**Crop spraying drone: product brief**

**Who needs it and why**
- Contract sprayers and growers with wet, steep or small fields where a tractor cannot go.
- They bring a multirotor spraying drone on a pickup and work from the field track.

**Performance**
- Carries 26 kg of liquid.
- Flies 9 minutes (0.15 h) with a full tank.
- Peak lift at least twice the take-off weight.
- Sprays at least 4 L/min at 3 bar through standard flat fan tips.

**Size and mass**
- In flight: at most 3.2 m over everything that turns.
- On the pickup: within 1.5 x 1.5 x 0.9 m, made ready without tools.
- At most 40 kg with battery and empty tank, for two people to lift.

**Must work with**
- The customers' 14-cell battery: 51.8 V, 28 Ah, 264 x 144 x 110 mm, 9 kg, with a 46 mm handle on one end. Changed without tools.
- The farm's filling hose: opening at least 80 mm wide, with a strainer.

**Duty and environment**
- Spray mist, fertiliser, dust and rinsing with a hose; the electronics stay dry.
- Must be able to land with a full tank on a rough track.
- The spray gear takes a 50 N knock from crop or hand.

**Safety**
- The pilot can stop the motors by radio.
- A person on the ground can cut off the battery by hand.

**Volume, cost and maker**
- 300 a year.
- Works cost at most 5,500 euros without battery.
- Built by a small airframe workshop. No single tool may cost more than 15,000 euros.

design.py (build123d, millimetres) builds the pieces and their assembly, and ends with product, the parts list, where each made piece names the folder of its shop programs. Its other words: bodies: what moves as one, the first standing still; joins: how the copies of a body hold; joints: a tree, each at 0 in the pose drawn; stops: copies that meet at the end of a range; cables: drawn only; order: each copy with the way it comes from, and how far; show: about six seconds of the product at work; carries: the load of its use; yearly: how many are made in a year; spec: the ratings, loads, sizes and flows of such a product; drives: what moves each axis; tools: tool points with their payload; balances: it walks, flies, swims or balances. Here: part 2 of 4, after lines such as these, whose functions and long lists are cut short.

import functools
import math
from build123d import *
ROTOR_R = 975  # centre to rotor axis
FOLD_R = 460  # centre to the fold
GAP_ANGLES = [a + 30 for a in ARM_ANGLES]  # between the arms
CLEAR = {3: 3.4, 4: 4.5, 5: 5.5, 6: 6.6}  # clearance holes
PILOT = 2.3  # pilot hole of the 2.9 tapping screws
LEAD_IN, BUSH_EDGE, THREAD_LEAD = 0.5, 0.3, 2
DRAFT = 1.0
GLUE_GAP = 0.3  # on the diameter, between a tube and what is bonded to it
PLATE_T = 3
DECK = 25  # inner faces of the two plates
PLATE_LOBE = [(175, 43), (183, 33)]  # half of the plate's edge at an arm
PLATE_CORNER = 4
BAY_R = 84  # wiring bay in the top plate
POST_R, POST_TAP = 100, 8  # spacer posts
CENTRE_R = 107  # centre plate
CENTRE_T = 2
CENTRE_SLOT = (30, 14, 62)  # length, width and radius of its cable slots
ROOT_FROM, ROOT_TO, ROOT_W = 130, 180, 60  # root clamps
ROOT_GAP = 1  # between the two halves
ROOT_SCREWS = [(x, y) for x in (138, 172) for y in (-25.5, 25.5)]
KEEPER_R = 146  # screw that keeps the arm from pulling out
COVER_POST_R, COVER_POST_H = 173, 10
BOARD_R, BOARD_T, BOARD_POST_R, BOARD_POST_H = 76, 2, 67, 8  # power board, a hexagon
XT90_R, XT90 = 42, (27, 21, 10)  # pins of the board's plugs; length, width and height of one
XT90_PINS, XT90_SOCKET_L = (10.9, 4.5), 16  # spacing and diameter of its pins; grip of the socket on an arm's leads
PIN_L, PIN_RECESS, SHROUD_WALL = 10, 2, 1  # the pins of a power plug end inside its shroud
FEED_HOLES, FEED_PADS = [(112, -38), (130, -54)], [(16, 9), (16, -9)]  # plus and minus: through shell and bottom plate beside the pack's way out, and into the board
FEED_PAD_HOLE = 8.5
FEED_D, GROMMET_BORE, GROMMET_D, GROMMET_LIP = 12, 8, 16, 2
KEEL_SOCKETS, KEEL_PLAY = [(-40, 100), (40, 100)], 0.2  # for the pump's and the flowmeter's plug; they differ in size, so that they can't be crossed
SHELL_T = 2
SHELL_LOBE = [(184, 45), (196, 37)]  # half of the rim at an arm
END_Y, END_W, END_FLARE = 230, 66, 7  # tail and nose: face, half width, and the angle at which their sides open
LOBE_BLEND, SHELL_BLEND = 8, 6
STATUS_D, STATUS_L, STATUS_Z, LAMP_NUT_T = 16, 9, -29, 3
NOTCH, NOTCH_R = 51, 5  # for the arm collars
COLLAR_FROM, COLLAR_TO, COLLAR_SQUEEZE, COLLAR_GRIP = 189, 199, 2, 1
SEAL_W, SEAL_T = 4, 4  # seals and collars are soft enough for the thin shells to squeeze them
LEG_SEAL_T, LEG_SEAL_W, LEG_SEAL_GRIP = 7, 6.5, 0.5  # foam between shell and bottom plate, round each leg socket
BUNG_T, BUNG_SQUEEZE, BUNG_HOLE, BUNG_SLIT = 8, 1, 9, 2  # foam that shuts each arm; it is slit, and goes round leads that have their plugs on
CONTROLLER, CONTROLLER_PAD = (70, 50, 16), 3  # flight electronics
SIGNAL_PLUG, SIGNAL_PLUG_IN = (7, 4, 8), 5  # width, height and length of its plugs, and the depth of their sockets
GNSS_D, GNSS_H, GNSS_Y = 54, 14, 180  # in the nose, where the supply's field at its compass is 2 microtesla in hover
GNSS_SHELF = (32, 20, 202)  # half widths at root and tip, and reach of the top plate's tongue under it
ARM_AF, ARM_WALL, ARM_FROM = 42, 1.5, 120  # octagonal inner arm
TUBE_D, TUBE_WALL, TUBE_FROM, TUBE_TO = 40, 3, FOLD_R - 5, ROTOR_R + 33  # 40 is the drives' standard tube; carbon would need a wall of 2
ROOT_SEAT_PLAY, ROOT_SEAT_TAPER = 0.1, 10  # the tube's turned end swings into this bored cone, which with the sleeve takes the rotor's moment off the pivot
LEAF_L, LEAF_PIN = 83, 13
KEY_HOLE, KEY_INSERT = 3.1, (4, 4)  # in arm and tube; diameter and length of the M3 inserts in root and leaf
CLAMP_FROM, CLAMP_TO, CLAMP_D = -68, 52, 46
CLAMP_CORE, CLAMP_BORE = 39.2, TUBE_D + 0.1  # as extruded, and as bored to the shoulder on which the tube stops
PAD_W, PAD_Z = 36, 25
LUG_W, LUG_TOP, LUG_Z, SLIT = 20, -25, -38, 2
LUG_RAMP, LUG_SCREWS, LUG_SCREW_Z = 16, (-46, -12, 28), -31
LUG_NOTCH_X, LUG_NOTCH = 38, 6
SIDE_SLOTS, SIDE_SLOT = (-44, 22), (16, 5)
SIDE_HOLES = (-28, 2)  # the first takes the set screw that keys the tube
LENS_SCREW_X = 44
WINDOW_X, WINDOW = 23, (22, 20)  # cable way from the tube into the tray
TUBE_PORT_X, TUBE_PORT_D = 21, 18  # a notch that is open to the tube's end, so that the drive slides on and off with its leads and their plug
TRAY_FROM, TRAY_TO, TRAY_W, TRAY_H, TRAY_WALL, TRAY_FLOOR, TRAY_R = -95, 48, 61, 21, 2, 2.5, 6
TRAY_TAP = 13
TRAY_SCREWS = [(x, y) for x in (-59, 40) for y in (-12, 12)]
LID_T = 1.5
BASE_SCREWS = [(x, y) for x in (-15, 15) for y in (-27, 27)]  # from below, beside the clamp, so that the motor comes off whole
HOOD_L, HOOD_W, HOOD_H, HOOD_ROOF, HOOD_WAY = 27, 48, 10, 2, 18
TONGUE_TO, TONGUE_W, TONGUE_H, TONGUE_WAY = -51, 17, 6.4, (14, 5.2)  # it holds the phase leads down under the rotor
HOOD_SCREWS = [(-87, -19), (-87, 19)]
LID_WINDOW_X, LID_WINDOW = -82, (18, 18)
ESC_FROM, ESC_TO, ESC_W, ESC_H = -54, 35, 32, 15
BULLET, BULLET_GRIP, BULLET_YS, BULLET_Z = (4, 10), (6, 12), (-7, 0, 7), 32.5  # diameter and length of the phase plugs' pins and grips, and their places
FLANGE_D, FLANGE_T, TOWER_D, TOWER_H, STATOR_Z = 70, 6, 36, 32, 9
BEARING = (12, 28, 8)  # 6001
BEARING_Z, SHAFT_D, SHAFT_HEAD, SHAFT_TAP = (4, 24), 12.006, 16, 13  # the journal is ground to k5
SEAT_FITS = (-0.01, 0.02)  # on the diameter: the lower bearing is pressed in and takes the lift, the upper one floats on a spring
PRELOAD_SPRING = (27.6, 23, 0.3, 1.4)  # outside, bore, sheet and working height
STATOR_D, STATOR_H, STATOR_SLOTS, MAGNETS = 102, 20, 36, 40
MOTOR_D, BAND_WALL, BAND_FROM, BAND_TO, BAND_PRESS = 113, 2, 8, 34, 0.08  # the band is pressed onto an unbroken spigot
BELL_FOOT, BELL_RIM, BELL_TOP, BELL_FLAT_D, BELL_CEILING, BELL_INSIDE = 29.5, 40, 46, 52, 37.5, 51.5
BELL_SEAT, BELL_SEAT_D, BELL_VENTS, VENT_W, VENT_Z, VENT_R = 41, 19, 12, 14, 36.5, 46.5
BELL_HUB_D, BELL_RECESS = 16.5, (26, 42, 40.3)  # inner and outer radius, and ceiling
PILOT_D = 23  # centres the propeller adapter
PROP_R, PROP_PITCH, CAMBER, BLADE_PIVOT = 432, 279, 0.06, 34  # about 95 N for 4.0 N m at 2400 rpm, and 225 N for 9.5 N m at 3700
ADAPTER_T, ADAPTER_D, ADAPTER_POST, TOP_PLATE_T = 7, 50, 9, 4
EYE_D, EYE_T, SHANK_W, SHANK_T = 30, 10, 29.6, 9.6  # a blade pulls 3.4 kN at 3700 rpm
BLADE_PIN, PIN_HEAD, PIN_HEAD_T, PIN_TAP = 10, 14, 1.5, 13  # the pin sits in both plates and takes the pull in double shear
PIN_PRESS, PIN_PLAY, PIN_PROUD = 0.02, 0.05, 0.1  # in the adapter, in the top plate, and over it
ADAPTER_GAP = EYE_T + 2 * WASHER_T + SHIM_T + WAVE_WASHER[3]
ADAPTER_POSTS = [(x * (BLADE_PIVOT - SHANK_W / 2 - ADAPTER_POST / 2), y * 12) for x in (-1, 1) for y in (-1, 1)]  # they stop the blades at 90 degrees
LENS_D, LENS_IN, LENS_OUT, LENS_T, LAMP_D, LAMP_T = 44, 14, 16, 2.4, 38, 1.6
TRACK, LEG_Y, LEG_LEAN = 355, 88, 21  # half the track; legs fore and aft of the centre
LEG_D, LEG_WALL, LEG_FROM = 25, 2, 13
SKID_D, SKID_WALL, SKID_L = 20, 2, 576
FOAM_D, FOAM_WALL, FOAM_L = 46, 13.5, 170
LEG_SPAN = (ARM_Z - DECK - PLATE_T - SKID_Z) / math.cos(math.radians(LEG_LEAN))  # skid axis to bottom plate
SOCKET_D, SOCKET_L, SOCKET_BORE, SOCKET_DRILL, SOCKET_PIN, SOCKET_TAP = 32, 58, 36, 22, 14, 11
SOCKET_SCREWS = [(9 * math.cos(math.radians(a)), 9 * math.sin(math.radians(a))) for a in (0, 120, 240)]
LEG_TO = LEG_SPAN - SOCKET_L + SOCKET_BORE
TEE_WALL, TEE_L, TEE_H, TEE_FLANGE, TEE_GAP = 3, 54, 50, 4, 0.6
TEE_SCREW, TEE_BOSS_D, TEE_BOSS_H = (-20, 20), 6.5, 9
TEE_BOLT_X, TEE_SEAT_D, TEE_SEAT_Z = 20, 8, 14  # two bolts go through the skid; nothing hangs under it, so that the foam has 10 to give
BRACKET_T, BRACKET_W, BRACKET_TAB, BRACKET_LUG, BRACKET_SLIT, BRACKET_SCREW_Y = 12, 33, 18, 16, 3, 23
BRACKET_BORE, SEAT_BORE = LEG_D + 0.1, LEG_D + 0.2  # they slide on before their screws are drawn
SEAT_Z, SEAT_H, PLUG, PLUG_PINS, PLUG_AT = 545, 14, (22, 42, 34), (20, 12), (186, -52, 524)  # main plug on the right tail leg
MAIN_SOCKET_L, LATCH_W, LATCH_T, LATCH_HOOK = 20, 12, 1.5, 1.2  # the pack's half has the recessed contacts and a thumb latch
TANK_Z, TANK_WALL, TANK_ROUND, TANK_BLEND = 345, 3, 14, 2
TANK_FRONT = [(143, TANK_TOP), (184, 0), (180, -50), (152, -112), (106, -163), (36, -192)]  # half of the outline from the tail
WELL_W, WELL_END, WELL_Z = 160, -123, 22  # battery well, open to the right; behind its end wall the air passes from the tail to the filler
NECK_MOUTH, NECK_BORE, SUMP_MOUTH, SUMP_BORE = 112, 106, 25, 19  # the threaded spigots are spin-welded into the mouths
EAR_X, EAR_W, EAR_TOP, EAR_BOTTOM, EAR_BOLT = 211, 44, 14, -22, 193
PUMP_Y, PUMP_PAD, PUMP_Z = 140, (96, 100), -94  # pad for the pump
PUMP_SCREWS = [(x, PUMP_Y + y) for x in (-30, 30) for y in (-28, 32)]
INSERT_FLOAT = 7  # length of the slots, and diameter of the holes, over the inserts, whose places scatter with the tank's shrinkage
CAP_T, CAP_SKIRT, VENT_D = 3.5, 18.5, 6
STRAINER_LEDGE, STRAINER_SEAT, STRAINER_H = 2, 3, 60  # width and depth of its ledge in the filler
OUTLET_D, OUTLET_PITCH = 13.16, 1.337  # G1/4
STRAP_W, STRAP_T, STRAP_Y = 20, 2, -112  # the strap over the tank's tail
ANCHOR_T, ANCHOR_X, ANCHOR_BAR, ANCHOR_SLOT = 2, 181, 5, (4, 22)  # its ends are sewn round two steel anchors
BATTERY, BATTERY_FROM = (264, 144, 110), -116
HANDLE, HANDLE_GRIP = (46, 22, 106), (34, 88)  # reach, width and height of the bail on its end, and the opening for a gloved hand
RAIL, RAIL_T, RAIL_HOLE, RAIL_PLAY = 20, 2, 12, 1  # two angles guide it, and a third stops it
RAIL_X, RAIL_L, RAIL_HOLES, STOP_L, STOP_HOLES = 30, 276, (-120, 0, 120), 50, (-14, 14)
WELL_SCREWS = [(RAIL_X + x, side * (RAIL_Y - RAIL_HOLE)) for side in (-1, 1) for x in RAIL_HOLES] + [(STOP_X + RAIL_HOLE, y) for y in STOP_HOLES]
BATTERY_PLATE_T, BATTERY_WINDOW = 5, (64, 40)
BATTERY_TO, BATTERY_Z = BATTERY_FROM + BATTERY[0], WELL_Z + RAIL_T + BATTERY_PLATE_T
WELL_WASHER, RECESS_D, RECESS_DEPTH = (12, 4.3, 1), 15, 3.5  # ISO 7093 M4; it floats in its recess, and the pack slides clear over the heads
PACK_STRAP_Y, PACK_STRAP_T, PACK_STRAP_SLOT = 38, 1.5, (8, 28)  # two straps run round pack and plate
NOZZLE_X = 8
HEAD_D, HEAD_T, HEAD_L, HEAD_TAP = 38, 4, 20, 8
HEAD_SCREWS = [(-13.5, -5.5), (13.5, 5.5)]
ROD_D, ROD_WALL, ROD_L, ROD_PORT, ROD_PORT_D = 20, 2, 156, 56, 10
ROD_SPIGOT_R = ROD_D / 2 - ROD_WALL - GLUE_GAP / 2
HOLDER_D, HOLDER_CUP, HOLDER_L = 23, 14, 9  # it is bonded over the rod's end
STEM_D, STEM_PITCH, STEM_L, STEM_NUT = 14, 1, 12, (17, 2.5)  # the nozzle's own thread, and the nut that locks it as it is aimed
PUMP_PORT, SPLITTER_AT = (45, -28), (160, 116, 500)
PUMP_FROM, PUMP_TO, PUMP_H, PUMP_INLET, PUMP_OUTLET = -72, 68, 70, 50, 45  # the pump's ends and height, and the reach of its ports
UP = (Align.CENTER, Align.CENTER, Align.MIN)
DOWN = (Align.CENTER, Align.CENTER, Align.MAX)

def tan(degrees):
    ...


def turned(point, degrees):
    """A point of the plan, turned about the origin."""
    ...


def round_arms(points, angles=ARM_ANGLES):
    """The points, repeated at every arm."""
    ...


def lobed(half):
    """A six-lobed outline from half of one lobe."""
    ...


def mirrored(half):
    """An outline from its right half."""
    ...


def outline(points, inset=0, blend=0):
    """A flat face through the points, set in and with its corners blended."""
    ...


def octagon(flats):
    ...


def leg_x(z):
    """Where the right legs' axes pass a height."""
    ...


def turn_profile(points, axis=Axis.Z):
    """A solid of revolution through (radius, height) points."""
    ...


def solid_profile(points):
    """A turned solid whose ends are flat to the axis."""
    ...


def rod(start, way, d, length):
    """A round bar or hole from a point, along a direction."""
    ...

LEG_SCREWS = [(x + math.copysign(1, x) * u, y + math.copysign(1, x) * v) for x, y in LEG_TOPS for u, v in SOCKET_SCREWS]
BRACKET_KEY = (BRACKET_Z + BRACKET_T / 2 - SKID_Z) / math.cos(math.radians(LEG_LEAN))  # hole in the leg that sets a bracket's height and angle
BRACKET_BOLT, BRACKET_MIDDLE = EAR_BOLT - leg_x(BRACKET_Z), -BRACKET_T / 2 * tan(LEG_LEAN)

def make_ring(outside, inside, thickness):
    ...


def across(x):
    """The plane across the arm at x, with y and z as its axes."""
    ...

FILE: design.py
def make_outer_tube():
    with BuildPart() as tube:
        with BuildSketch(across(TUBE_FROM)):
            Circle(TUBE_D / 2)
            Circle(TUBE_D / 2 - TUBE_WALL, mode=Mode.SUBTRACT)
        extrude(amount=TUBE_TO - TUBE_FROM)
        chamfer(tube.faces().sort_by(Axis.X)[0].outer_wire().edges(), FOLD_R - TUBE_FROM, (FOLD_R - TUBE_FROM) * tan(ROOT_SEAT_TAPER), reference=tube.faces().sort_by(SortBy.AREA)[-1])
        add(rod((FOLD_R + LEAF_PIN, 0, 0), (0, -1, 0), KEY_HOLE, TUBE_D), mode=Mode.SUBTRACT)
        with BuildSketch():
            SlotCenterPoint((TUBE_TO, 0), (ROTOR_R + TUBE_PORT_X, 0), TUBE_PORT_D)
        extrude(amount=TUBE_D, mode=Mode.SUBTRACT)
        add(rod((ROTOR_R + SIDE_HOLES[0], -TUBE_D, 0), (0, 1, 0), 4.2, 2 * TUBE_D), mode=Mode.SUBTRACT)
    return tube.part


# ---------------------------------------------------------------- hub; all of it is hidden by the covers

def plate_holes(top):
    """Diameter and places of the round holes in the top or the bottom plate."""
    posts = round_arms([(POST_R, 0)], GAP_ANGLES) + round_arms([(COVER_POST_R, 0)])
    if top:
        return {CLEAR[3]: posts, CLEAR[4]: round_arms(ROOT_SCREWS + [(KEEPER_R, 0)])}
    return {CLEAR[3]: posts + round_arms([(BOARD_POST_R, 0)], GAP_ANGLES), CLEAR[4]: round_arms(ROOT_SCREWS) + LEG_SCREWS, FEED_D: FEED_HOLES + KEEL_SOCKETS}


def make_plate(top):
    rim, (root, tip, reach) = lobed(PLATE_LOBE), GNSS_SHELF
    nose = 4 * len(PLATE_LOBE)  # the corners of two lobes come before it
    shelf = mirrored([(root, rim[nose][1]), (tip, reach)]) * top
    with BuildPart() as plate:
        with BuildSketch():
            add(outline(rim[:nose] + shelf + rim[nose:], blend=PLATE_CORNER))
            if top:
                add(outline(lobed([(BAY_R, 22)]), blend=8), mode=Mode.SUBTRACT)  # wiring bay
            for d, places in plate_holes(top).items():
                with Locations(*places):
                    Circle(d / 2, mode=Mode.SUBTRACT)
        extrude(amount=PLATE_T)
    return plate.part


def make_top_plate():
    return make_plate(True)


def make_bottom_plate():
    return make_plate(False)


def make_centre_plate():
    length, width, radius = CENTRE_SLOT
    with BuildPart() as plate:
        with BuildSketch():
            add(outline(round_arms([(CENTRE_R + 2, 0)], GAP_ANGLES), blend=12))
            with PolarLocations(radius, 6):
                SlotOverall(length, width, mode=Mode.SUBTRACT)
            with PolarLocations(POST_R, 6, 30):
                Circle(CLEAR[3] / 2, mode=Mode.SUBTRACT)
        extrude(amount=CENTRE_T)
    return plate.part


def root_clamp_section():
    """Half of an arm's seat, as extruded."""
    flat, corner = ARM_AF / 2, ARM_AF / 2 * tan(22.5)
    return mirrored([(corner, flat), (flat, corner), (flat, ROOT_GAP / 2), (ROOT_W / 2, ROOT_GAP / 2), (ROOT_W / 2, DECK)])


def root_clamp_taps(upper):
    """Place and size of the threads on the arm's centre line: the keeper's, and the cover post's."""
    return [(KEEPER_R, 4)] * upper + [(COVER_POST_R, 3)]


def make_root_clamp(upper):
    with BuildPart() as clamp:
        with BuildSketch(across(ROOT_FROM)):
            add(outline(root_clamp_section(), blend=0.5))
        extrude(amount=ROOT_TO - ROOT_FROM)
        with Locations(*[(x, y, DECK) for x, y in ROOT_SCREWS]):
            Hole(CLEAR[4] / 2 if upper else 2)  # the lower one is tapped M4
        for x, thread in root_clamp_taps(upper):
            with Locations((x, 0, DECK)):
                Hole(thread / 2)
    return clamp.part


def make_upper_clamp():
    return make_root_clamp(True)


def make_lower_clamp():
    return make_root_clamp(False)


def make_arm_collar():
    with BuildPart() as collar:
        with BuildSketch():
            RectangleRounded(NOTCH + 2 * COLLAR_SQUEEZE, NOTCH + 2 * COLLAR_SQUEEZE, NOTCH_R + COLLAR_SQUEEZE)
            add(outline(octagon(ARM_AF), COLLAR_GRIP, 1), mode=Mode.SUBTRACT)
        extrude(amount=COLLAR_TO - COLLAR_FROM)
    return collar.part


def rim_plan(inset):
    """The outline in which the two shells meet."""
    ends = mirrored([(END_W, -END_Y), (END_W + END_Y * tan(END_FLARE), 0), (END_W, END_Y)])
    return outline(lobed(SHELL_LOBE), inset, LOBE_BLEND - inset) + outline(ends, inset, SHELL_BLEND - inset)


def make_seal(angle):
    """The strip between the two shells' rims, in the gap between two arms."""
    with BuildPart() as seal:
        with BuildSketch() as band:
            add(rim_plan(-0.5))
            add(rim_plan(SEAL_W - 0.5), mode=Mode.SUBTRACT)
            with PolarLocations(COLLAR_FROM, 6):
                Rectangle(40, NOTCH, mode=Mode.SUBTRACT)
        extrude(band.faces().sort_by(Axis((0, 0, 0), (*turned((1, 0), angle), 0)))[-1], amount=SEAL_T, dir=(0, 0, 1))
    return seal.part


def make_side_seal():
    return make_seal(30)


def make_end_seal():
    return make_seal(90)


def make_leg_seal():
    length, width = SOCKET_D / math.cos(math.radians(LEG_LEAN)) - 2 * LEG_SEAL_GRIP, SOCKET_D - 2 * LEG_SEAL_GRIP
    with BuildPart() as seal:
        with BuildSketch():
            SlotOverall(length + 2 * LEG_SEAL_W, width + 2 * LEG_SEAL_W)
            SlotOverall(length, width, mode=Mode.SUBTRACT)
        extrude(amount=LEG_SEAL_T)
    return seal.part


def make_arm_bung():
    with BuildPart() as bung:
        with BuildSketch():
            add(outline(octagon(ARM_AF), ARM_WALL - BUNG_SQUEEZE, 1))
            Circle(BUNG_HOLE / 2, mode=Mode.SUBTRACT)
            Rectangle(BUNG_SLIT, ARM_AF, align=(Align.CENTER, Align.MAX), mode=Mode.SUBTRACT)
        extrude(amount=BUNG_T)
    return bung.part


def board_outline():
    return round_arms([(BOARD_R, 0)], GAP_ANGLES)


def make_power_board():
    with BuildPart() as board:
        with BuildSketch():
            Polygon(*board_outline(), align=None)
            with PolarLocations(BOARD_POST_R, 6, 30):
                Circle(1.6, mode=Mode.SUBTRACT)
            with Locations(*round_arms([(XT90_R, -XT90_PINS[0] / 2), (XT90_R, XT90_PINS[0] / 2)])):
                Circle(1.9, mode=Mode.SUBTRACT)
            with Locations(*FEED_PADS):
                Circle(FEED_PAD_HOLE / 2, mode=Mode.SUBTRACT)
        extrude(amount=BOARD_T)
    return board.part


def make_controller_pad():
    with BuildPart() as foam:
        with BuildSketch():
            RectangleRounded(CONTROLLER[0] - 6, CONTROLLER[1] - 6, 4)
        extrude(amount=CONTROLLER_PAD)
    return foam.part


# ---------------------------------------------------------------- drive

def tube_clamp_section():
    """The extruded ring with its pad and its lug."""
    with BuildSketch(mode=Mode.PRIVATE) as section:
        Circle(CLAMP_D / 2)
        Rectangle(PAD_W, PAD_Z, align=(Align.CENTER, Align.MIN))
        Rectangle(LUG_W, -LUG_Z, align=(Align.CENTER, Align.MAX))
        fillet(section.vertices(), 0.6)
        Circle(CLAMP_CORE / 2, mode=Mode.SUBTRACT)
    return section.sketch


def tube_clamp_bore():
    """From the lead-in to the tube's shoulder."""
    r, end = CLAMP_BORE / 2, TUBE_TO - ROTOR_R
    return [(r + 2 * LEAD_IN, CLAMP_FROM), (r, CLAMP_FROM + 2 * LEAD_IN), (r, end), (CLAMP_CORE / 2, end)]


def lug_cuts():
    """Seen from the side: the ramp at the lugs' inner end, and the notch under the lamp."""
    ramp = [(CLAMP_FROM, LUG_TOP), (CLAMP_FROM + LUG_RAMP, LUG_Z), (CLAMP_FROM, LUG_Z)]
    return outline(ramp), Pos(LUG_NOTCH_X, LUG_Z) * SlotOverall(2 * (LUG_TOP - LUG_Z), LUG_NOTCH, 90, mode=Mode.PRIVATE)


def make_tube_clamp():
    cuts = lug_cuts()
    with BuildPart() as clamp:
        with BuildSketch(across(CLAMP_FROM)):
            add(tube_clamp_section())
        extrude(amount=CLAMP_TO - CLAMP_FROM)
        add(turn_profile([(0, CLAMP_FROM), *tube_clamp_bore(), (0, TUBE_TO - ROTOR_R)], Axis.X), mode=Mode.SUBTRACT)
        Box(-2 * CLAMP_FROM, SLIT, -LUG_Z, align=DOWN, mode=Mode.SUBTRACT)
        # ramp, notch, side slots and plain holes
        with BuildSketch(Plane.XZ):
            add(cuts)
            with Locations(*[(x, 0) for x in SIDE_SLOTS]):
                SlotOverall(*SIDE_SLOT, 90)
            for x, d in ((SIDE_HOLES[0], 4), (SIDE_HOLES[1], 3), (LENS_SCREW_X, 3)):
                with Locations((x, 0)):
                    Circle(d / 2)
            with Locations(*[(x, LUG_SCREW_Z) for x in LUG_SCREWS]):
                Circle(2)
        extrude(amount=CLAMP_D, both=True, mode=Mode.SUBTRACT)
        add([rod((x, 0, LUG_SCREW_Z), (0, 1, 0), CLEAR[4], LUG_W) for x in LUG_SCREWS], mode=Mode.SUBTRACT)
        # cable window and M4 holes in the pad
        with BuildSketch():
            with Locations((WINDOW_X, 0)):
                RectangleRounded(*WINDOW, 4)
            with Locations(*TRAY_SCREWS):
                Circle(2)
        extrude(amount=PAD_Z, mode=Mode.SUBTRACT)
        # M4 holes for a spray head
        add([rod((NOZZLE_X + x, y, LUG_Z), (0, 0, 1), 4, HEAD_TAP) for x, y in HEAD_SCREWS], mode=Mode.SUBTRACT)
    return clamp.part


def tray_plan():
    return Pos((TRAY_FROM + TRAY_TO) / 2, 0) * outline(mirrored([((TRAY_TO - TRAY_FROM) / 2, -TRAY_W / 2), ((TRAY_TO - TRAY_FROM) / 2, TRAY_W / 2)]), blend=TRAY_R)


def tray_pocket():
    """The room for the controller, round six screw bosses"""
    x0, x1, y, boss = TRAY_FROM + TRAY_WALL, TRAY_TO - TRAY_WALL, TRAY_W / 2 - TRAY_WALL, BASE_SCREWS[1][1] - CLEAR[4]
    half = [(x0, HOOD_SCREWS[1][1] - 5), (HOOD_SCREWS[0][0] + 6, HOOD_SCREWS[1][1] - 5), (HOOD_SCREWS[0][0] + 10, y)]
    for x, _ in BASE_SCREWS[::2]:
        half += [(x - 8, y), (x - 3, boss), (x + 3, boss), (x + 8, y)]
    half.append((x1, y))
    return outline(half + [(u, -v) for u, v in half[::-1]], blend=4.5)


def make_controller_tray():
    with BuildPart() as tray:
        extrude(tray_plan(), amount=TRAY_H)
        extrude(Pos(0, 0, TRAY_FLOOR) * tray_pocket(), amount=TRAY_H, mode=Mode.SUBTRACT)
        with BuildSketch():
            with Locations((WINDOW_X, 0)):
                RectangleRounded(*WINDOW, 4)
            with Locations(*TRAY_SCREWS):
                Circle(CLEAR[4] / 2)
        extrude(amount=TRAY_FLOOR, mode=Mode.SUBTRACT)
        with Locations(*BASE_SCREWS):
            Hole(CLEAR[4] / 2)
        with Locations(*[(x, y, TRAY_H) for x, y in HOOD_SCREWS]):
            Hole(1.5, TRAY_TAP)  # M3
    return tray.part


def make_controller_lid():
    """Tray, lid and hood are bedded in sealant, which also fills the tongue round the leads"""
    with BuildPart() as lid:
        with BuildSketch():
            add(tray_plan())
            with Locations((LID_WINDOW_X, 0)):
                RectangleRounded(*LID_WINDOW, 3, mode=Mode.SUBTRACT)
            for places, screw in ((BASE_SCREWS, 4), (HOOD_SCREWS, 3)):
                with Locations(*places):
                    Circle(CLEAR[screw] / 2, mode=Mode.SUBTRACT)
        extrude(amount=LID_T)
    return lid.part


def field(start, end, width, blend=0):
    return outline([(start, -width / 2), (end, -width / 2), (end, width / 2), (start, width / 2)], blend=blend)


def hood_way():
    """The room in which the phase leads turn."""
    return field(TRAY_FROM + 3, TRAY_FROM + HOOD_L - 1.5, HOOD_WAY, 3.5)


def tongue_way():
    """Their channel under the rotor."""
    return field(TRAY_FROM + HOOD_L / 2, TONGUE_TO + TONGUE_W / 2, TONGUE_WAY[0], 3.5)


def hood_body():
    return field(TRAY_FROM, TRAY_FROM + HOOD_L, HOOD_W, 4)


def hood_plan():
    """The hood with its tongue."""
    with BuildSketch(mode=Mode.PRIVATE) as plan:
        add([hood_body(), field(TRAY_FROM, TONGUE_TO, TONGUE_W)])
        fillet([v for v in plan.vertices() if abs(v.X - TRAY_FROM - HOOD_L) < 0.1 and abs(v.Y) < TONGUE_W], 5.5)
    return plan.sketch


def make_lead_hood():
    with BuildPart() as hood:
        extrude(hood_plan(), amount=TONGUE_H)
        extrude(hood_body(), amount=HOOD_H)
        extrude(hood_way(), amount=HOOD_H - HOOD_ROOF, mode=Mode.SUBTRACT)
        extrude(tongue_way(), amount=TONGUE_WAY[1], mode=Mode.SUBTRACT)
        with Locations(*[(x, y, HOOD_H) for x, y in HOOD_SCREWS]):
            Hole(CLEAR[3] / 2)
    return hood.part


def motor_base_profile():
    """Outside from the foot up, then the inside from the top down."""
    (lower, upper), land, c = ((BEARING[1] + fit) / 2 for fit in SEAT_FITS), PRELOAD_SPRING[1] / 2, LEAD_IN
    low, high = BEARING_Z[0] + BEARING[2], BEARING_Z[1] - PRELOAD_SPRING[3]
    outside = [(FLANGE_D / 2, 0), (FLANGE_D / 2, FLANGE_T), (TOWER_D / 2 + 3, FLANGE_T), (TOWER_D / 2 + 3, STATOR_Z), (TOWER_D / 2, STATOR_Z), (TOWER_D / 2, TOWER_H - c), (TOWER_D / 2 - c, TOWER_H)]
    inside = [(upper + c, TOWER_H), (upper, TOWER_H - c), (upper, high), (land, high), (land, low), (lower, low), (lower, c), (lower + c, 0)]
    return outside, inside


def make_motor_base():
    outside, inside = motor_base_profile()
    with BuildPart() as base:
        add(turn_profile(outside + inside))
        with Locations(*[(x, y, FLANGE_T) for x, y in BASE_SCREWS]):
            Hole(2)  # M4
    return base.part


def motor_shaft_profile(stock=0):
    """From the head, which carries the lift, up the journal; stock is left for grinding."""
    r, head, top = SHAFT_D / 2, BEARING_Z[0] + stock, BELL_SEAT - 0.5
    return [(SHAFT_HEAD / 2, 1), (SHAFT_HEAD / 2, head), (r + stock, head), (r + stock, top - LEAD_IN - stock), (r - LEAD_IN, top)]


def make_motor_shaft():
    with BuildPart() as shaft:
        add(solid_profile(motor_shaft_profile()))
        with Locations(shaft.faces().sort_by(Axis.Z)[-1]):
            Hole(3, SHAFT_TAP)  # M6
    return shaft.part


def bell_profile():
    """The bell's turned outside, from its spigot up to its pilot."""
    r, foot = MOTOR_D / 2, BELL_FOOT
    spigot = r - BAND_WALL + BAND_PRESS / 2
    return [(spigot - LEAD_IN, foot), (spigot, foot + LEAD_IN), (spigot, BAND_TO), (r, BAND_TO), (r, BELL_RIM - 1), (r - 1.5, BELL_RIM + 0.3), (BELL_FLAT_D / 2, BELL_TOP),
            (PILOT_D / 2 - 0.02, BELL_TOP), (PILOT_D / 2 - 0.02, BELL_TOP + 1.2), (PILOT_D / 2 - 0.32, BELL_TOP + 1.5)]


def bell_vent():
    """A cooling notch in the rim, which opens into the hollow."""
    return Pos(VENT_R + VENT_W, 0) * outline(mirrored([(VENT_W, -VENT_W / 2), (VENT_W, VENT_W / 2)]), blend=3.5)


def make_motor_bell():
    bore, rim, foot = SHAFT_D / 2 + 0.02, BELL_INSIDE, BELL_FOOT
    inner, outer, ceiling = BELL_RECESS
    with BuildPart() as bell:
        add(turn_profile(bell_profile() + [
            (BELL_SEAT_D / 2, BELL_TOP + 1.5), (BELL_SEAT_D / 2, BELL_SEAT), (bore, BELL_SEAT), (bore, TOWER_H), (BELL_HUB_D / 2, TOWER_H), (BELL_HUB_D / 2, BELL_CEILING),
            (inner, BELL_CEILING), (inner, ceiling), (outer, ceiling), (outer, BELL_CEILING), (rim, BELL_CEILING), (rim, foot)]))
        with BuildSketch(Plane.XY.offset(VENT_Z)):
            with PolarLocations(0, BELL_VENTS):
                add(bell_vent())
        extrude(amount=BELL_TOP - VENT_Z, mode=Mode.SUBTRACT)
        with Locations(*[(x, y, BELL_TOP) for x, y in ADAPTER_POSTS]):
            Hole(2)  # M4
    return bell.part


def adapter_plan():
    """A disc that runs out into two eyes."""
    big, small = ADAPTER_D / 2, EYE_D / 2
    lean = math.degrees(math.asin((big - small) / BLADE_PIVOT))
    a, b = turned((0, big), -lean), turned((0, small), -lean)
    with BuildSketch(mode=Mode.PRIVATE) as plan:
        Circle(big)
        with Locations((-BLADE_PIVOT, 0), (BLADE_PIVOT, 0)):
            Circle(small)
        add(outline(mirrored([(a[0], -a[1]), (BLADE_PIVOT + b[0], -b[1]), (BLADE_PIVOT + b[0], b[1]), a])))
    return plan.sketch


def make_propeller_adapter():
    with BuildPart() as adapter:
        extrude(adapter_plan(), amount=ADAPTER_T)
        with Locations(*[(x, y, ADAPTER_T) for x, y in ADAPTER_POSTS]):
            Cylinder(ADAPTER_POST / 2, ADAPTER_GAP, align=UP)
            Hole(CLEAR[4] / 2)
        Hole(PILOT_D / 2)
        with Locations(Rot(180, 0, 0)), Locations((-BLADE_PIVOT, 0), (BLADE_PIVOT, 0)):
            CounterBoreHole(BLADE_PIN / 2, PIN_HEAD / 2 + 0.25, PIN_HEAD_T)
    return adapter.part


def make_propeller_plate(reamed=True):
    with BuildPart() as plate:
        with BuildSketch():
            add(adapter_plan())
            Circle(8, mode=Mode.SUBTRACT)
            with Locations(*ADAPTER_POSTS):
                Circle(CLEAR[4] / 2, mode=Mode.SUBTRACT)
            if reamed:
                with Locations((-BLADE_PIVOT, 0), (BLADE_PIVOT, 0)):
                    Circle((BLADE_PIN + PIN_PLAY) / 2, mode=Mode.SUBTRACT)
        extrude(amount=TOP_PLATE_T)
    return plate.part


def lens_room():
    r = CLAMP_CORE / 2 - LENS_T
    return turn_profile([(0, -LENS_IN), (r, -LENS_IN), (r - 0.3, LENS_OUT - 7), (r - 3.6, LENS_OUT - LENS_T - 1), (0, LENS_OUT - LENS_T)])


def make_lamp_lens():
    """Its flange bears on z = 0."""
    r, spigot = TUBE_D / 2, CLAMP_CORE / 2
    with BuildPart() as lens:
        add(turn_profile([(0, -LENS_IN), (spigot - 0.45, -LENS_IN), (spigot - 0.2, 0), (LENS_D / 2, 0), (LENS_D / 2, 2), (r, 2), (r - 0.3, LENS_OUT - 6), (r - 5, LENS_OUT - 1), (0, LENS_OUT)]))
        # ribs
        with BuildSketch(Plane.XY.offset(2)):
            with PolarLocations(r, 12):
                Rectangle(2.6, 2.4)
        extrude(amount=LENS_OUT - 8, taper=2)
        add(lens_room(), mode=Mode.SUBTRACT)
    return lens.part


def make_lamp_board():
    with BuildPart() as board:
        Cylinder(LAMP_D / 2, LAMP_T, align=UP)
    return board.part


# ---------------------------------------------------------------- landing gear

def make_tube(d, wall, start, end):
    with BuildPart(mode=Mode.PRIVATE) as tube:
        with BuildSketch(Plane.XY.offset(start)):
            Circle(d / 2)
            Circle(d / 2 - wall, mode=Mode.SUBTRACT)
        extrude(amount=end - start)
    return tube.part


def make_leg():
    with BuildPart() as leg:
        add(make_tube(LEG_D, LEG_WALL, LEG_FROM, LEG_TO))
        chamfer(leg.faces().sort_by(Axis.Z)[0].outer_wire().edges(), LEAD_IN)
        add(rod((0, 0, BRACKET_KEY), (0, -1, 0), 4.2, LEG_D), mode=Mode.SUBTRACT)
        add(rod((0, -LEG_D, LEG_SPAN - SOCKET_L + SOCKET_PIN), (0, 1, 0), 3.2, 2 * LEG_D), mode=Mode.SUBTRACT)
    return leg.part


def skid_holes():
    """Where the tees' bolts cross it."""
    return [y + x for y in (-LEG_Y, LEG_Y) for x in (-TEE_BOLT_X, TEE_BOLT_X)]


def make_skid():
    with BuildPart() as skid:
        add(make_tube(SKID_D, SKID_WALL, -SKID_L / 2, SKID_L / 2))
        add([rod((-SKID_D, 0, z), (1, 0, 0), 3.2, 2 * SKID_D) for z in skid_holes()], mode=Mode.SUBTRACT)
    return skid.part


def make_foam_sleeve():
    return make_tube(FOAM_D, FOAM_WALL, 0, FOAM_L)  # it is stretched over the skid


def socket_top():
    """The socket's mitred face, which lies under the bottom plate."""
    return Plane(Rot(0, LEG_LEAN, 0))


def socket_profile():
    """The bore from its floor to the mouth, and the outside's chamfer."""
    r, bore = SOCKET_D / 2, LEG_D / 2 + 0.08
    return [(bore, SOCKET_BORE - SOCKET_L), (bore, LEAD_IN - SOCKET_L), (bore + LEAD_IN, -SOCKET_L)], [(r - 1, -SOCKET_L), (r, 1 - SOCKET_L)]


def make_leg_socket():
    inside, outside = socket_profile()
    with BuildPart() as socket:
        add(turn_profile([(0, SOCKET_BORE - SOCKET_L + 4), (SOCKET_DRILL / 2, SOCKET_BORE - SOCKET_L), *inside, *outside, (SOCKET_D / 2, 10), (0, 10)]))
        split(bisect_by=socket_top(), keep=Keep.BOTTOM)
        with Locations(socket_top()), Locations(*SOCKET_SCREWS):
            Hole(2, SOCKET_TAP)  # M4
        add(rod((0, -SOCKET_D, SOCKET_PIN - SOCKET_L), (0, 1, 0), 3, 2 * SOCKET_D), mode=Mode.SUBTRACT)  # M3
    return socket.part

def tee_body(wall):
    """Skid along x and leg along y, with a wall round them."""
    reach, r = 0 if wall else 5, LEG_D / 2
    floor = [(0, LEG_FROM - 2 * wall), (r, LEG_FROM - 1.5 * wall), (r + wall, LEG_FROM)] if wall else [(0, LEG_FROM - 0.5), (r, LEG_FROM)]
    leg = turn_profile(floor + [(r + wall, TEE_H + reach), (0, TEE_H + reach)]).rotate(Axis.X, -90)
    return [rod((-TEE_L / 2 - reach, 0, 0), (1, 0, 0), SKID_D + 2 * wall, TEE_L + 2 * reach), leg]


def make_tee_half():
    half, lean = TEE_L / 2, tan(1.5 * DRAFT)
    with BuildPart() as tee:
        add(tee_body(TEE_WALL))
        with BuildSketch():
            add(outline(mirrored([(half - 0.5, 0), (half - 0.5, 24), (LEG_D / 2 + 1, 36)]), blend=3))
        extrude(amount=TEE_GAP / 2 + TEE_FLANGE, taper=DRAFT)
        # flat seats for the bolts through the skid
        with BuildSketch(Plane.XY.offset(TEE_SEAT_Z)):
            with GridLocations(2 * TEE_BOLT_X, 0, 2, 1):
                Circle(TEE_SEAT_D / 2)
        extrude(amount=-TEE_SEAT_Z / 2, taper=-DRAFT)
        for origin, way in (((half, 0, 0), (1, 0, lean)), ((-half, 0, 0), (-1, 0, lean)), ((0, TEE_H, 0), (0, 1, lean)), ((0, 0, TEE_GAP / 2), (0, 0, -1))):
            split(bisect_by=Plane(origin, z_dir=way), keep=Keep.BOTTOM)
        add(tee_body(0), mode=Mode.SUBTRACT)
        with GridLocations(2 * TEE_BOLT_X, 0, 2, 1):
            Hole(CLEAR[3] / 2)
        # beside the leg each half takes one screw, and passes one to the other
        x, y = TEE_SCREW
        with Locations((x, y)):
            Hole(CLEAR[3] / 2)
        with BuildSketch(Plane.XY.offset(TEE_GAP / 2)):
            with Locations((-x, y)):
                Circle(TEE_BOSS_D / 2)
        extrude(amount=TEE_BOSS_H, taper=DRAFT)
        with Locations((-x, y)):
            Hole(PILOT / 2)
    return tee.part


def bracket_plan():
    """Ring, tab for the tank and slit lug; the origin lies on the leg's axis, at the underside."""
    with BuildSketch(mode=Mode.PRIVATE) as plan:
        with Locations((BRACKET_MIDDLE, 0)):
            SlotOverall(BRACKET_W + 7, BRACKET_W)
            Rectangle(BRACKET_LUG, BRACKET_SCREW_Y + 6, align=(Align.CENTER, Align.MIN))
        fillet([v for v in plan.vertices() if v.Y > 0], 3.5)
        SlotCenterPoint((BRACKET_BOLT / 2, 0), (BRACKET_BOLT, 0), BRACKET_TAB)
        fillet([v for v in plan.vertices() if abs(v.Y) < BRACKET_TAB / 2 + 1 and v.X > BRACKET_BOLT + 1], 3.5)
    return plan.sketch


def make_tank_bracket():
    with BuildPart() as bracket:
        extrude(bracket_plan(), amount=BRACKET_T)
        with Locations((BRACKET_BOLT, 0)):
            Hole(CLEAR[5] / 2)
        with Locations(Rot(0, -LEG_LEAN, 0)):
            Cylinder(BRACKET_BORE / 2, 60, mode=Mode.SUBTRACT)
        add(rod((BRACKET_MIDDLE, 0, BRACKET_T / 2), (0, -1, 0), 4, BRACKET_W), mode=Mode.SUBTRACT)  # M4, for the key screw
        with Locations((BRACKET_MIDDLE, 0)):
            Box(BRACKET_SLIT, 40, BRACKET_T, align=(Align.CENTER, Align.MIN, Align.MIN), mode=Mode.SUBTRACT)  # slit
        for way, d in ((1, CLEAR[4]), (-1, 4)):
            add(rod((BRACKET_MIDDLE, BRACKET_SCREW_Y, BRACKET_T / 2), (way, 0, 0), d, BRACKET_LUG), mode=Mode.SUBTRACT)
    return bracket.part


def make_plug_seat():
    """A slit ring on the leg with a frame for the main plug; the origin lies on the leg's axis."""
    x, y = PLUG_AT[0] - leg_x(SEAT_Z), PLUG_AT[1] + LEG_Y
    with BuildPart() as seat:
        with BuildSketch():
            SlotOverall(LEG_D + 14, LEG_D + 7)
            with Locations((x, y)):
                RectangleRounded(PLUG[0] + 6, PLUG[1] + 6, 3)
            Polygon((0, 0), (16, 4), (x, y - PLUG[1] / 2), (x - PLUG[0] / 2, y - 6), align=None)
            with Locations((-20, 0)):
                Rectangle(16, 13)
            with Locations((x, y)):
                Rectangle(PLUG[0] + 0.2, PLUG[1] + 0.2, mode=Mode.SUBTRACT)
            Rectangle(40, 1.5, align=(Align.MAX, Align.CENTER), mode=Mode.SUBTRACT)
        extrude(amount=SEAT_H / 2, both=True)
        with Locations(Rot(0, -LEG_LEAN, 0)):
            Cylinder(SEAT_BORE / 2, 60, mode=Mode.SUBTRACT)
        for way, d in ((-1, 3.2), (1, PILOT)):
            add(rod((-23, 0, 0), (0, way, 0), d, 8), mode=Mode.SUBTRACT)
    return seat.part


def angle_slots(holes):
    return [Pos(x, RAIL_HOLE) * Face(SlotOverall(INSERT_FLOAT, CLEAR[4], mode=Mode.PRIVATE).wire()) for x in holes]


def make_angle(length, holes):
    """Its corner lies on the x axis."""
    with BuildPart() as angle:
        with BuildSketch(across(-length / 2)):
            Polygon((0, 0), (RAIL, 0), (RAIL, RAIL_T), (RAIL_T, RAIL_T), (RAIL_T, RAIL), (0, RAIL), align=None)
        extrude(amount=length)
        with BuildSketch():
            add(angle_slots(holes))
        extrude(amount=RAIL_T, mode=Mode.SUBTRACT)
    return angle.part


def make_battery_rail():
    return make_angle(RAIL_L, RAIL_HOLES)


def make_battery_stop():
    return make_angle(STOP_L, STOP_HOLES)


def make_battery_plate():
    """It lies on the three angles, and the straps pass under it."""
    with BuildPart() as plate:
        with BuildSketch():
            add(field(BATTERY_FROM, RAIL_X + RAIL_L / 2, BATTERY[1], 4))
            with Locations((RAIL_X - 5, 0)), GridLocations(BATTERY_WINDOW[0] + 12, 0, 3, 1):
                RectangleRounded(*BATTERY_WINDOW, 8, mode=Mode.SUBTRACT)
            with Locations((BATTERY_TO + PACK_STRAP_SLOT[0] / 2, 0)), GridLocations(0, 2 * PACK_STRAP_Y, 1, 2):
                RectangleRounded(*PACK_STRAP_SLOT, 3.5, mode=Mode.SUBTRACT)
        extrude(amount=BATTERY_PLATE_T)
        with Locations(*[(x, y, BATTERY_PLATE_T) for x, y in WELL_SCREWS]):
            CounterBoreHole(INSERT_FLOAT / 2, RECESS_D / 2, RECESS_DEPTH)
    return plate.part


def make_strap_anchor():
    """The tank's bolt lies at the origin."""
    bar, y, end = ANCHOR_X - EAR_BOLT, STRAP_Y + LEG_Y, ANCHOR_SLOT[1] / 2 + ANCHOR_BAR
    with BuildPart() as anchor:
        with BuildSketch():
            add(outline([(bar, y - end), (7, y - end), (7, 7), (bar, 7)], blend=3))
            Circle(CLEAR[5] / 2, mode=Mode.SUBTRACT)
            with Locations((bar + ANCHOR_BAR + ANCHOR_SLOT[0] / 2, y)):
                RectangleRounded(*ANCHOR_SLOT, 1, mode=Mode.SUBTRACT)
        extrude(amount=ANCHOR_T)
    return anchor.part


def nozzle_head_profile():
    spigot, end = ROD_SPIGOT_R, -HEAD_T - HEAD_L
    return [(spigot - LEAD_IN, end), (spigot, end + LEAD_IN), (spigot, -HEAD_T), (HEAD_D / 2, -HEAD_T), (HEAD_D / 2, 0)]


def make_nozzle_head():
    with BuildPart() as head:
        add(solid_profile(nozzle_head_profile()))
        with Locations(*HEAD_SCREWS):
            Hole(CLEAR[4] / 2)
    return head.part


def make_nozzle_rod():
    with BuildPart() as tube:
        add(make_tube(ROD_D, ROD_WALL, -HEAD_T - ROD_L, -HEAD_T))
        add(rod((0, 0, -ROD_PORT), (-1, 0, 0), ROD_PORT_D, ROD_D), mode=Mode.SUBTRACT)  # the hose enters here
    return tube.part


def nozzle_holder_profile():
    """Outside and inside, each from the cup's mouth down; the rod's end lies on z = 0."""
    r, cup = HOLDER_D / 2, (ROD_D + GLUE_GAP) / 2
    outside = [(r - BUSH_EDGE, HOLDER_CUP), (r, HOLDER_CUP - BUSH_EDGE), (r, LEAD_IN - HOLDER_L), (r - LEAD_IN, -HOLDER_L)]
    return outside, [(cup + LEAD_IN, HOLDER_CUP), (cup, HOLDER_CUP - LEAD_IN), (cup, 0), (STEM_D / 2, 0)]


def make_nozzle_holder():
    outside, inside = nozzle_holder_profile()
    with BuildPart() as holder:
        add(turn_profile(outside + [(STEM_D / 2, -HOLDER_L)] + inside[::-1]))  # M14 x 1
    return holder.part


# ---------------------------------------------------------------- bought parts

def make_screw(d, length, head, key, depth):
    """head: its (radius, height) points from the rim up."""
    tip = 0.12 * d
    with BuildPart() as screw:
        add(turn_profile([(0, -length), (d / 2 - tip, -length), (d / 2, tip - length), (d / 2, 0), *head, (0, head[-1][1])]))
        with BuildSketch(Plane.XY.offset(head[-1][1])):
            RegularPolygon(key / 2, 6, major_radius=False)
        extrude(amount=-depth, mode=Mode.SUBTRACT)
    return screw.part


def make_cap_screw(d, length):
    r, key = {4: (3.5, 3), 5: (4.25, 4), 6: (5, 5)}[d]
    return make_screw(d, length, [(r, 0), (r, 0.9 * d), (0.9 * r, d)], key, 0.55 * d)


def make_button_screw(d, length):
    r, key = {3: (2.85, 2), 4: (3.8, 2.5), 6: (5.25, 4)}[d]
    return make_screw(d, length, [(r, 0), (r, 0.08 * d), (0.91 * r, 0.22 * d), (0.45 * r, 0.55 * d)], key, 0.33 * d)


def make_set_screw(d, length):
    with BuildPart() as screw:
        add(turn_profile([(0, -length), (0.38 * d, -length), (d / 2, 0.12 * d - length), (d / 2, 0), (0, 0)]))
        with BuildSketch():
            RegularPolygon(d / 4, 6, major_radius=False)
        extrude(amount=-0.55 * d, mode=Mode.SUBTRACT)
    return screw.part


def make_tapping_screw(length):
    with BuildPart() as screw:
        add(turn_profile([(0, -length), (0.3, -length), (1.45, 2.3 - length), (1.45, 0), (2.75, 0), (2.75, 1.4), (1.8, 2.4), (0, 2.4)]))
        with BuildSketch(Plane.XY.offset(2.4)):
            Rectangle(3, 0.7)
            Rectangle(0.7, 3)
        extrude(amount=-1.2, mode=Mode.SUBTRACT)
    return screw.part


def make_lock_nut(d):
    flats, hexagon, height = {3: (5.5, 2.4, 4), 5: (8, 4.7, 6.2), 6: (10, 5.2, 7)}[d]
    with BuildPart() as nut:
        with BuildSketch():
            RegularPolygon(flats / 2, 6, major_radius=False)
        extrude(amount=hexagon)
        with Locations((0, 0, hexagon)):
            Cone(0.47 * flats, 0.4 * flats, height - hexagon, align=UP)
        Hole(d / 2)
    return nut.part


def make_standoff(length, stud=0, tap=POST_TAP):
    """M3, 5.5 across flats."""
    with BuildPart() as post:
        with BuildSketch():
            RegularPolygon(2.75, 6, major_radius=False)
        extrude(amount=length)
        with Locations((0, 0, length)):
            Hole(1.5, tap)
        if stud:
            Cylinder(1.5, stud, align=DOWN)
        else:
            Cylinder(1.5, tap, align=UP, mode=Mode.SUBTRACT)
    return post.part


def make_bearing_inner():
    return make_ring(17.1, BEARING[0], BEARING[2])


def make_bearing_outer():
    return make_ring(BEARING[1], 17.3, BEARING[2])


def make_wave_spring(outside, bore, sheet, height):
    wave = lambda d: Edge.make_spline([(*turned((d / 2, 0), a), (height - sheet) / 2 * (1 + math.cos(math.radians(3 * a)))) for a in range(0, 360, 10)], periodic=True)
    with BuildPart() as spring:
        extrude(Face.make_surface_from_curves(wave(bore), wave(outside)), amount=sheet, dir=(0, 0, 1))
    return spring.part


def make_o_ring(bore, cord):
    with BuildPart() as ring:
        Torus((bore + cord) / 2, cord / 2)
    return ring.part


def make_stator():
    with BuildPart() as stator:
        # hub, spokes, yoke and teeth
        with BuildSketch(Plane.XY.offset(STATOR_Z)):
            Circle(STATOR_D / 2 - 13)
            Circle(STATOR_D / 2 - 17, mode=Mode.SUBTRACT)
            Circle(TOWER_D / 2 + 3)
            with PolarLocations(TOWER_D / 2 + 2, 6, 30):
                Rectangle((STATOR_D - TOWER_D) / 2 - 18, 4, align=(Align.MIN, Align.CENTER))
            with PolarLocations(STATOR_D / 2 - 7.1, STATOR_SLOTS):
                Rectangle(14, 4.4)
            Circle(TOWER_D / 2 + 0.02, mode=Mode.SUBTRACT)
        extrude(amount=STATOR_H)
        # coils, and the block in which their three leads end
        with BuildSketch(Plane.XY.offset(STATOR_Z - 2.5)):
            with PolarLocations(STATOR_D / 2 - 7.5, STATOR_SLOTS):
                Rectangle(9, 6)
        extrude(amount=STATOR_H + 5)
        with Locations((7.5 - STATOR_D / 2, 0, 0.5)):
            Box(8, 16, STATOR_Z - 2, align=UP)
    return stator.part


def make_magnet_ring():
    inside = MOTOR_D / 2 - BAND_WALL
    with BuildPart() as ring:
        with BuildSketch(Plane.XY.offset(BAND_FROM)):
            Circle(MOTOR_D / 2)
            Circle(inside, mode=Mode.SUBTRACT)
        extrude(amount=BAND_TO - BAND_FROM)
        with BuildSketch(Plane.XY.offset(STATOR_Z)):
            with PolarLocations(STATOR_D / 2 + 2.5, MAGNETS):
                Rectangle(4, 6.4)
        extrude(amount=STATOR_H)
    return ring.part


def make_module(length, width, height):
    """A bought electronic unit in its case."""
    with BuildPart() as module:
        with BuildSketch():
            RectangleRounded(length, width, 3)
        extrude(amount=height)
        chamfer(module.faces().sort_by(Axis.Z)[-1].edges(), 1)
    return module.part


def make_motor_controller():
    """The three phase sockets lie in its inner end."""
    with BuildPart() as controller:
        with Locations(((ESC_FROM + ESC_TO) / 2, 0, PAD_Z + TRAY_FLOOR)):
            add(make_module(ESC_TO - ESC_FROM, ESC_W, ESC_H))
        add([rod((ESC_FROM, y, BULLET_Z), (1, 0, 0), BULLET[0], BULLET[1] + 0.5) for y in BULLET_YS], mode=Mode.SUBTRACT)
    return controller.part


def make_phase_plug():
    """Its grip stands on z = 0."""
    r, grip = BULLET[0] / 2 + 0.01, BULLET_GRIP[0] / 2
    with BuildPart() as plug:
        add(solid_profile([(r - LEAD_IN, -BULLET[1]), (r, LEAD_IN - BULLET[1]), (r, 0), (grip, 0), (grip, BULLET_GRIP[1])]))
    return plug.part


def signal_plug_section(grip=0):
    """It is keyed by one bevelled corner."""
    x, y = SIGNAL_PLUG[0] / 2, SIGNAL_PLUG[1] / 2
    return outline([(-x, -y), (x, -y), (x, y - 1.5), (x - 1.5, y), (-x, y)], -grip)


def make_signal_plug():
    """Its socket's mouth lies on z = 0."""
    with BuildPart() as plug:
        extrude(Pos(0, 0, -SIGNAL_PLUG_IN) * signal_plug_section(0.02), amount=SIGNAL_PLUG[2])
    return plug.part


def make_flight_controller():
    with BuildPart() as controller:
        add(make_module(*CONTROLLER))
        for socket in SOCKETS.values():
            extrude(socket * signal_plug_section(), amount=-SIGNAL_PLUG_IN, mode=Mode.SUBTRACT)
    return controller.part


def make_gnss_receiver():
    with BuildPart() as puck:
        Cylinder(GNSS_D / 2, GNSS_H, align=UP)
        fillet(puck.faces().sort_by(Axis.Z)[-1].edges(), 5)
    return puck.part


def make_status_lamp():
    with BuildPart() as lamp:
        add(turn_profile([(0, -STATUS_L), (STATUS_D / 2, -STATUS_L), (STATUS_D / 2, 0), (STATUS_D / 2 + 1.5, 0), (STATUS_D / 2 + 1, 1.2), (0, 2)]))
    return lamp.part


def make_panel_nut(d, flats, thickness):
    with BuildPart() as nut:
        with BuildSketch():
            RegularPolygon(flats / 2, 6, major_radius=False)
            Circle(d / 2, mode=Mode.SUBTRACT)
        extrude(amount=thickness)
    return nut.part


def make_grommet():
    """The panel's outer face lies on z = 0; the inner lip is a cone that leads it in."""
    r, end = FEED_D / 2, -SHELL_T - GROMMET_LIP
    with BuildPart() as grommet:
        add(solid_profile([(r - 0.5, end), (r + 0.9, -SHELL_T), (r, -SHELL_T), (r, 0), (GROMMET_D / 2, 0), (GROMMET_D / 2, GROMMET_LIP)]))
        fillet(grommet.faces().sort_by(Axis.Z)[-1].edges(), GROMMET_LIP - 0.5)
        Hole(GROMMET_BORE / 2)
    return grommet.part


def connector_section(width, height, inset=0):
    """Two bevelled corners key it; they lie on the minus side."""
    x, y = width / 2, height / 2
    return outline([(-x, -y), (x - 2.5, -y), (x, 2.5 - y), (x, y - 2.5), (x - 2.5, y), (-x, y)], inset)


def make_plug(length, width, height, spacing, pin, latch=False):
    """A power connector's half with the pins, which stand back in a shroud. The shroud's mouth lies on z = 0."""
    depth = PIN_RECESS + PIN_L
    with BuildPart() as plug:
        extrude(connector_section(width, height), amount=length)
        extrude(connector_section(width, height, SHROUD_WALL), amount=depth, mode=Mode.SUBTRACT)
        with Locations((0, 0, PIN_RECESS)), GridLocations(spacing, 0, 2, 1):
            Cylinder(pin / 2 + 0.01, PIN_L, align=UP)
        if latch:
            with BuildSketch(Plane.YZ):
                Polygon((height / 2, 1), (height / 2 + LATCH_HOOK, 5), (height / 2, 5), align=None)
            extrude(amount=LATCH_W / 2, both=True)
    return plug.part


def make_socket(length, width, height, spacing, pin, latch=False):
    """The half whose contacts lie deep in a nose, which enters the shroud."""
    with BuildPart() as socket:
        extrude(connector_section(width, height), amount=-length)
        extrude(connector_section(width, height, SHROUD_WALL + 0.1), amount=PIN_RECESS + PIN_L - 0.2)
        with Locations((0, 0, PIN_RECESS - 0.5)), GridLocations(spacing, 0, 2, 1):
            Cylinder(pin / 2, PIN_L + 0.5, align=UP, mode=Mode.SUBTRACT)
        if latch:
            side, arm = height / 2, height / 2 + LATCH_HOOK + 0.2
            with BuildSketch(Plane.YZ):
                Polygon((side, -8), (arm, -8), (arm + 1, 2 - length), (arm + 1 + LATCH_T, 2 - length), (arm + LATCH_T, -8), (arm + LATCH_T, 9), (arm, 9), (side + 0.1, 6), (side + 0.1, 5.1),
                        (arm, 5.1), (arm, -6), (side, -6), align=None)
            extrude(amount=LATCH_W / 2, both=True)
    return socket.part


def make_panel_socket(mate, deep, d, _, tail, flange, face):
    """Its flange lies on z = 0, and the plug comes from above; the live contacts lie deep in its insert, which is left out"""
    with BuildPart() as socket:
        add(solid_profile([(d / 2, -tail), (d / 2, 0), (flange / 2, 0), (flange / 2, face - 0.4), (flange / 2 - 0.4, face)]))
        with Locations((0, 0, face)):
            Hole(mate / 2, deep)
    return socket.part


def make_angled_plug(mate, reach, ring, ring_l, body, bend, arm):
    """Its ring bears on z = 0, and the cable leaves along x."""
    with BuildPart() as plug:
        add(solid_profile([(mate / 2, -reach), (mate / 2, 0), (ring / 2, 0), (ring / 2, ring_l - reach), (body / 2, ring_l - reach), (body / 2, bend - reach + body / 2)]))
        fillet(plug.faces().sort_by(Axis.Z)[-1].edges(), body / 4)
        add(rod((0, 0, bend - reach), (1, 0, 0), body - 2, arm))
    return plug.part


def make_battery():
    reach, width, height = HANDLE
    with BuildPart() as pack:
        extrude(field(BATTERY_FROM, BATTERY_TO, BATTERY[1], 8), amount=BATTERY[2])
        fillet(pack.faces().sort_by(Axis.Z)[-1].edges(), 3)
        # bail
        with BuildSketch(Plane.XZ):
            with Locations((BATTERY_TO, BATTERY[2] / 2 - 1)):
                RectangleRounded(2 * reach, height, 16)
                RectangleRounded(2 * HANDLE_GRIP[0], HANDLE_GRIP[1], 8, mode=Mode.SUBTRACT)
        extrude(amount=width / 2, both=True)
    return pack.part


def make_battery_strap():
    """A loop round pack and plate; its hook-and-loop closure lies on the pack's free end."""
    low, high = WELL_Z + RAIL_T, BATTERY_Z + BATTERY[2]
    with BuildPart() as strap:
        with BuildSketch(Plane.XZ):
            for grow, mode in ((PACK_STRAP_T, Mode.ADD), (0, Mode.SUBTRACT)):
                loop = outline([(BATTERY_FROM, low), (BATTERY_TO, low), (BATTERY_TO, high), (BATTERY_FROM, high)], -grow)
                add(loop.fillet_2d(3 + grow, loop.vertices().group_by(Axis.Y)[-1]), mode=mode)
        extrude(amount=STRAP_W / 2, both=True)
    return strap.part


def make_tank_strap():
    foot = EAR_TOP + BRACKET_T + ANCHOR_T
    taut = mirrored([TANK_FRONT[0], (ANCHOR_X, foot), (ANCHOR_X, 0)])
    with BuildPart() as strap:
        with BuildSketch(Plane.XZ):
            for grow, mode in ((STRAP_T, Mode.ADD), (0, Mode.SUBTRACT)):
                band = outline(taut, -grow)
                add(band.fillet_2d(TANK_ROUND + grow, band.vertices().group_by(Axis.Y)[-1]), mode=mode)
            with Locations((0, foot)):
                Rectangle(500, 300, align=(Align.CENTER, Align.MAX), mode=Mode.SUBTRACT)
            # loops round the anchors' bars
            with Locations((0, foot - ANCHOR_T / 2)), GridLocations(2 * ANCHOR_X + ANCHOR_BAR, 0, 2, 1):
                RectangleRounded(ANCHOR_BAR + 2 * STRAP_T, ANCHOR_T + 2 * STRAP_T, STRAP_T)
                Rectangle(ANCHOR_BAR, ANCHOR_T, mode=Mode.SUBTRACT)
        extrude(amount=STRAP_W / 2, both=True)
    return strap.part


def make_skid_cap():
    with BuildPart() as cap:
        add(turn_profile([(0, -14), (SKID_D / 2 - SKID_WALL - 1, -14), (SKID_D / 2 - SKID_WALL + 0.4, -12), (SKID_D / 2 - SKID_WALL + 0.4, 0), (FOAM_D / 2, 0), (FOAM_D / 2, 13), (0, 13)]))
        fillet(cap.faces().sort_by(Axis.Z)[-1].edges(), 12)
    return cap.part


def make_pump():
    """It hangs under z = 0; a push-in socket for the 10 mm hose toward -y, an 8 mm stem toward +y."""
    x, z = PUMP_PORT
    with BuildPart() as pump:
        with BuildSketch():
            with Locations((0, 2)):
                RectangleRounded(76, 72, 6)
            with Locations(*[Pos(u, v - PUMP_Y) * Rot(0, 0, math.copysign(45, u * (v - PUMP_Y))) for u, v in PUMP_SCREWS]):
                SlotOverall(INSERT_FLOAT, CLEAR[4], mode=Mode.SUBTRACT)  # they point to the foot's middle
        extrude(amount=-3)
        add(rod((PUMP_FROM, 0, z + 2), (1, 0, 0), 44, 8 - PUMP_FROM))  # motor
        with BuildSketch(across(5)):
            with Locations((0, -2)):
                RectangleRounded(44, PUMP_H - 2, 8, align=(Align.CENTER, Align.MAX))  # head
        extrude(amount=PUMP_TO - 5)
        add([rod((x, 0, z), (0, -1, 0), 17, PUMP_INLET - 3), rod((x, 0, z), (0, -1, 0), 14, PUMP_INLET), rod((x, 0, z), (0, 1, 0), 8, PUMP_OUTLET)])  # inlet with its release collar, and outlet
        add([rod((x, -PUMP_INLET, z), (0, 1, 0), 10.2, 18), rod((x, -PUMP_INLET, z), (0, 1, 0), 6, PUMP_INLET + PUMP_OUTLET), rod((-56, 0, z + 2), (1, 0, 0), 30.6, 50), rod((-59, 0, z + 2), (1, 0, 0), 6.02, 73), rod((14, 0, z + 2), (1, 0, 0), 20, 12)], mode=Mode.SUBTRACT)
    return pump.part


def make_pump_rotor():
    z = PUMP_PORT[1] + 2
    with BuildPart() as rotor:
        add([rod((-58.9, 0, z), (1, 0, 0), 6, 74), rod((-55.9, 0, z), (1, 0, 0), 30, 49.8), rod((15, 1.5, z), (1, 0, 0), 14, 10)])  # shaft, magnets, eccentric
    return rotor.part


def make_flowmeter():
    with BuildPart() as meter:
        add(turn_profile([(4, 0), (8, 0), (8, 12), (16, 14), (16, 34), (8, 36), (8, 48), (4, 48), (4, 36), (3, 36), (3, 12), (4, 12)]))
    return meter.part


def make_hose_tee():
    with BuildPart() as tee:
        add([rod((0, 0, -12), (0, 0, 1), 8, 26), rod((-22, 0, 14), (1, 0, 0), 15, 44)])
        add([rod((0, 0, -12), (0, 0, 1), 5.5, 26), rod((-22, 0, 14), (1, 0, 0), 8.2, 44)], mode=Mode.SUBTRACT)
    return tee.part


def make_splitter():
    """One 8 mm hose in from below, two of 6 mm out."""
    with BuildPart() as splitter:
        add([rod((0, 0, 0), (0, 0, 1), 15, 18)])
        with BuildSketch(Plane.XY.offset(16)):
            SlotCenterToCenter(13, 13)
        extrude(amount=22)
        with BuildSketch(Plane.XY.offset(19)):
            SlotCenterToCenter(13, 6.2)
        extrude(amount=5, mode=Mode.SUBTRACT)
        add([rod((0, 0, 0), (0, 0, 1), 8.2, 20)] + [rod((x, 0, 20), (0, 0, 1), 6.2, 20) for x in (-6.5, 6.5)], mode=Mode.SUBTRACT)
    return splitter.part


def make_hose_union():
    with BuildPart() as union:
        add(turn_profile([(3.1, -14), (6.5, -14), (6.5, -4), (5, -3), (5, 3), (6.5, 4), (6.5, 14), (3.1, 14)]))
    return union.part


def make_strainer():
    """A basket whose rim lies on z = 0; the mesh in its windows is left out"""
    rim, r = NECK_BORE / 2 - 0.3, NECK_BORE / 2 - STRAINER_LEDGE - 0.5
    with BuildPart() as basket:
        add(turn_profile([(0, -STRAINER_H), (r - 6, -STRAINER_H), (r, 0), (rim, 0), (rim, 2), (r - 1.5, 2), (r - 7.3, 1.5 - STRAINER_H), (0, 1.5 - STRAINER_H)]))
        with Locations((0, 0, -8)), PolarLocations(r - 3, 8):
            Box(20, 26, STRAINER_H - 14, align=DOWN, mode=Mode.SUBTRACT)
    return basket.part


def make_vent_valve():
    """Its flange lies on z = 0, and its bill lets air into the tank."""
    r = VENT_D / 2 + 0.3
    with BuildPart() as valve:
        add(turn_profile([(0, -13), (1.2, -13), (r, -7), (r, 0), (r + 2, 0), (r + 2, 1), (r - 1.3, 1), (r - 1.3, -7), (0, -12.4)]))
    return valve.part


def make_outlet_elbow():
    """G1/4, for a 10 mm hose that comes from +x."""
    with BuildPart() as elbow:
        with BuildSketch():
            RegularPolygon(8, 6, major_radius=False)
        extrude(amount=5.5)
        add([rod((0, 0, -7), (0, 0, 1), OUTLET_D, 8), rod((0, 0, 5), (0, 0, 1), 17, 11.5), rod((-9, 0, 16.5), (1, 0, 0), 18, 36)])
        add([rod((0, 0, -7), (0, 0, 1), 7, 23.5), rod((-5, 0, 16.5), (1, 0, 0), 10.2, 32)], mode=Mode.SUBTRACT)
    return elbow.part
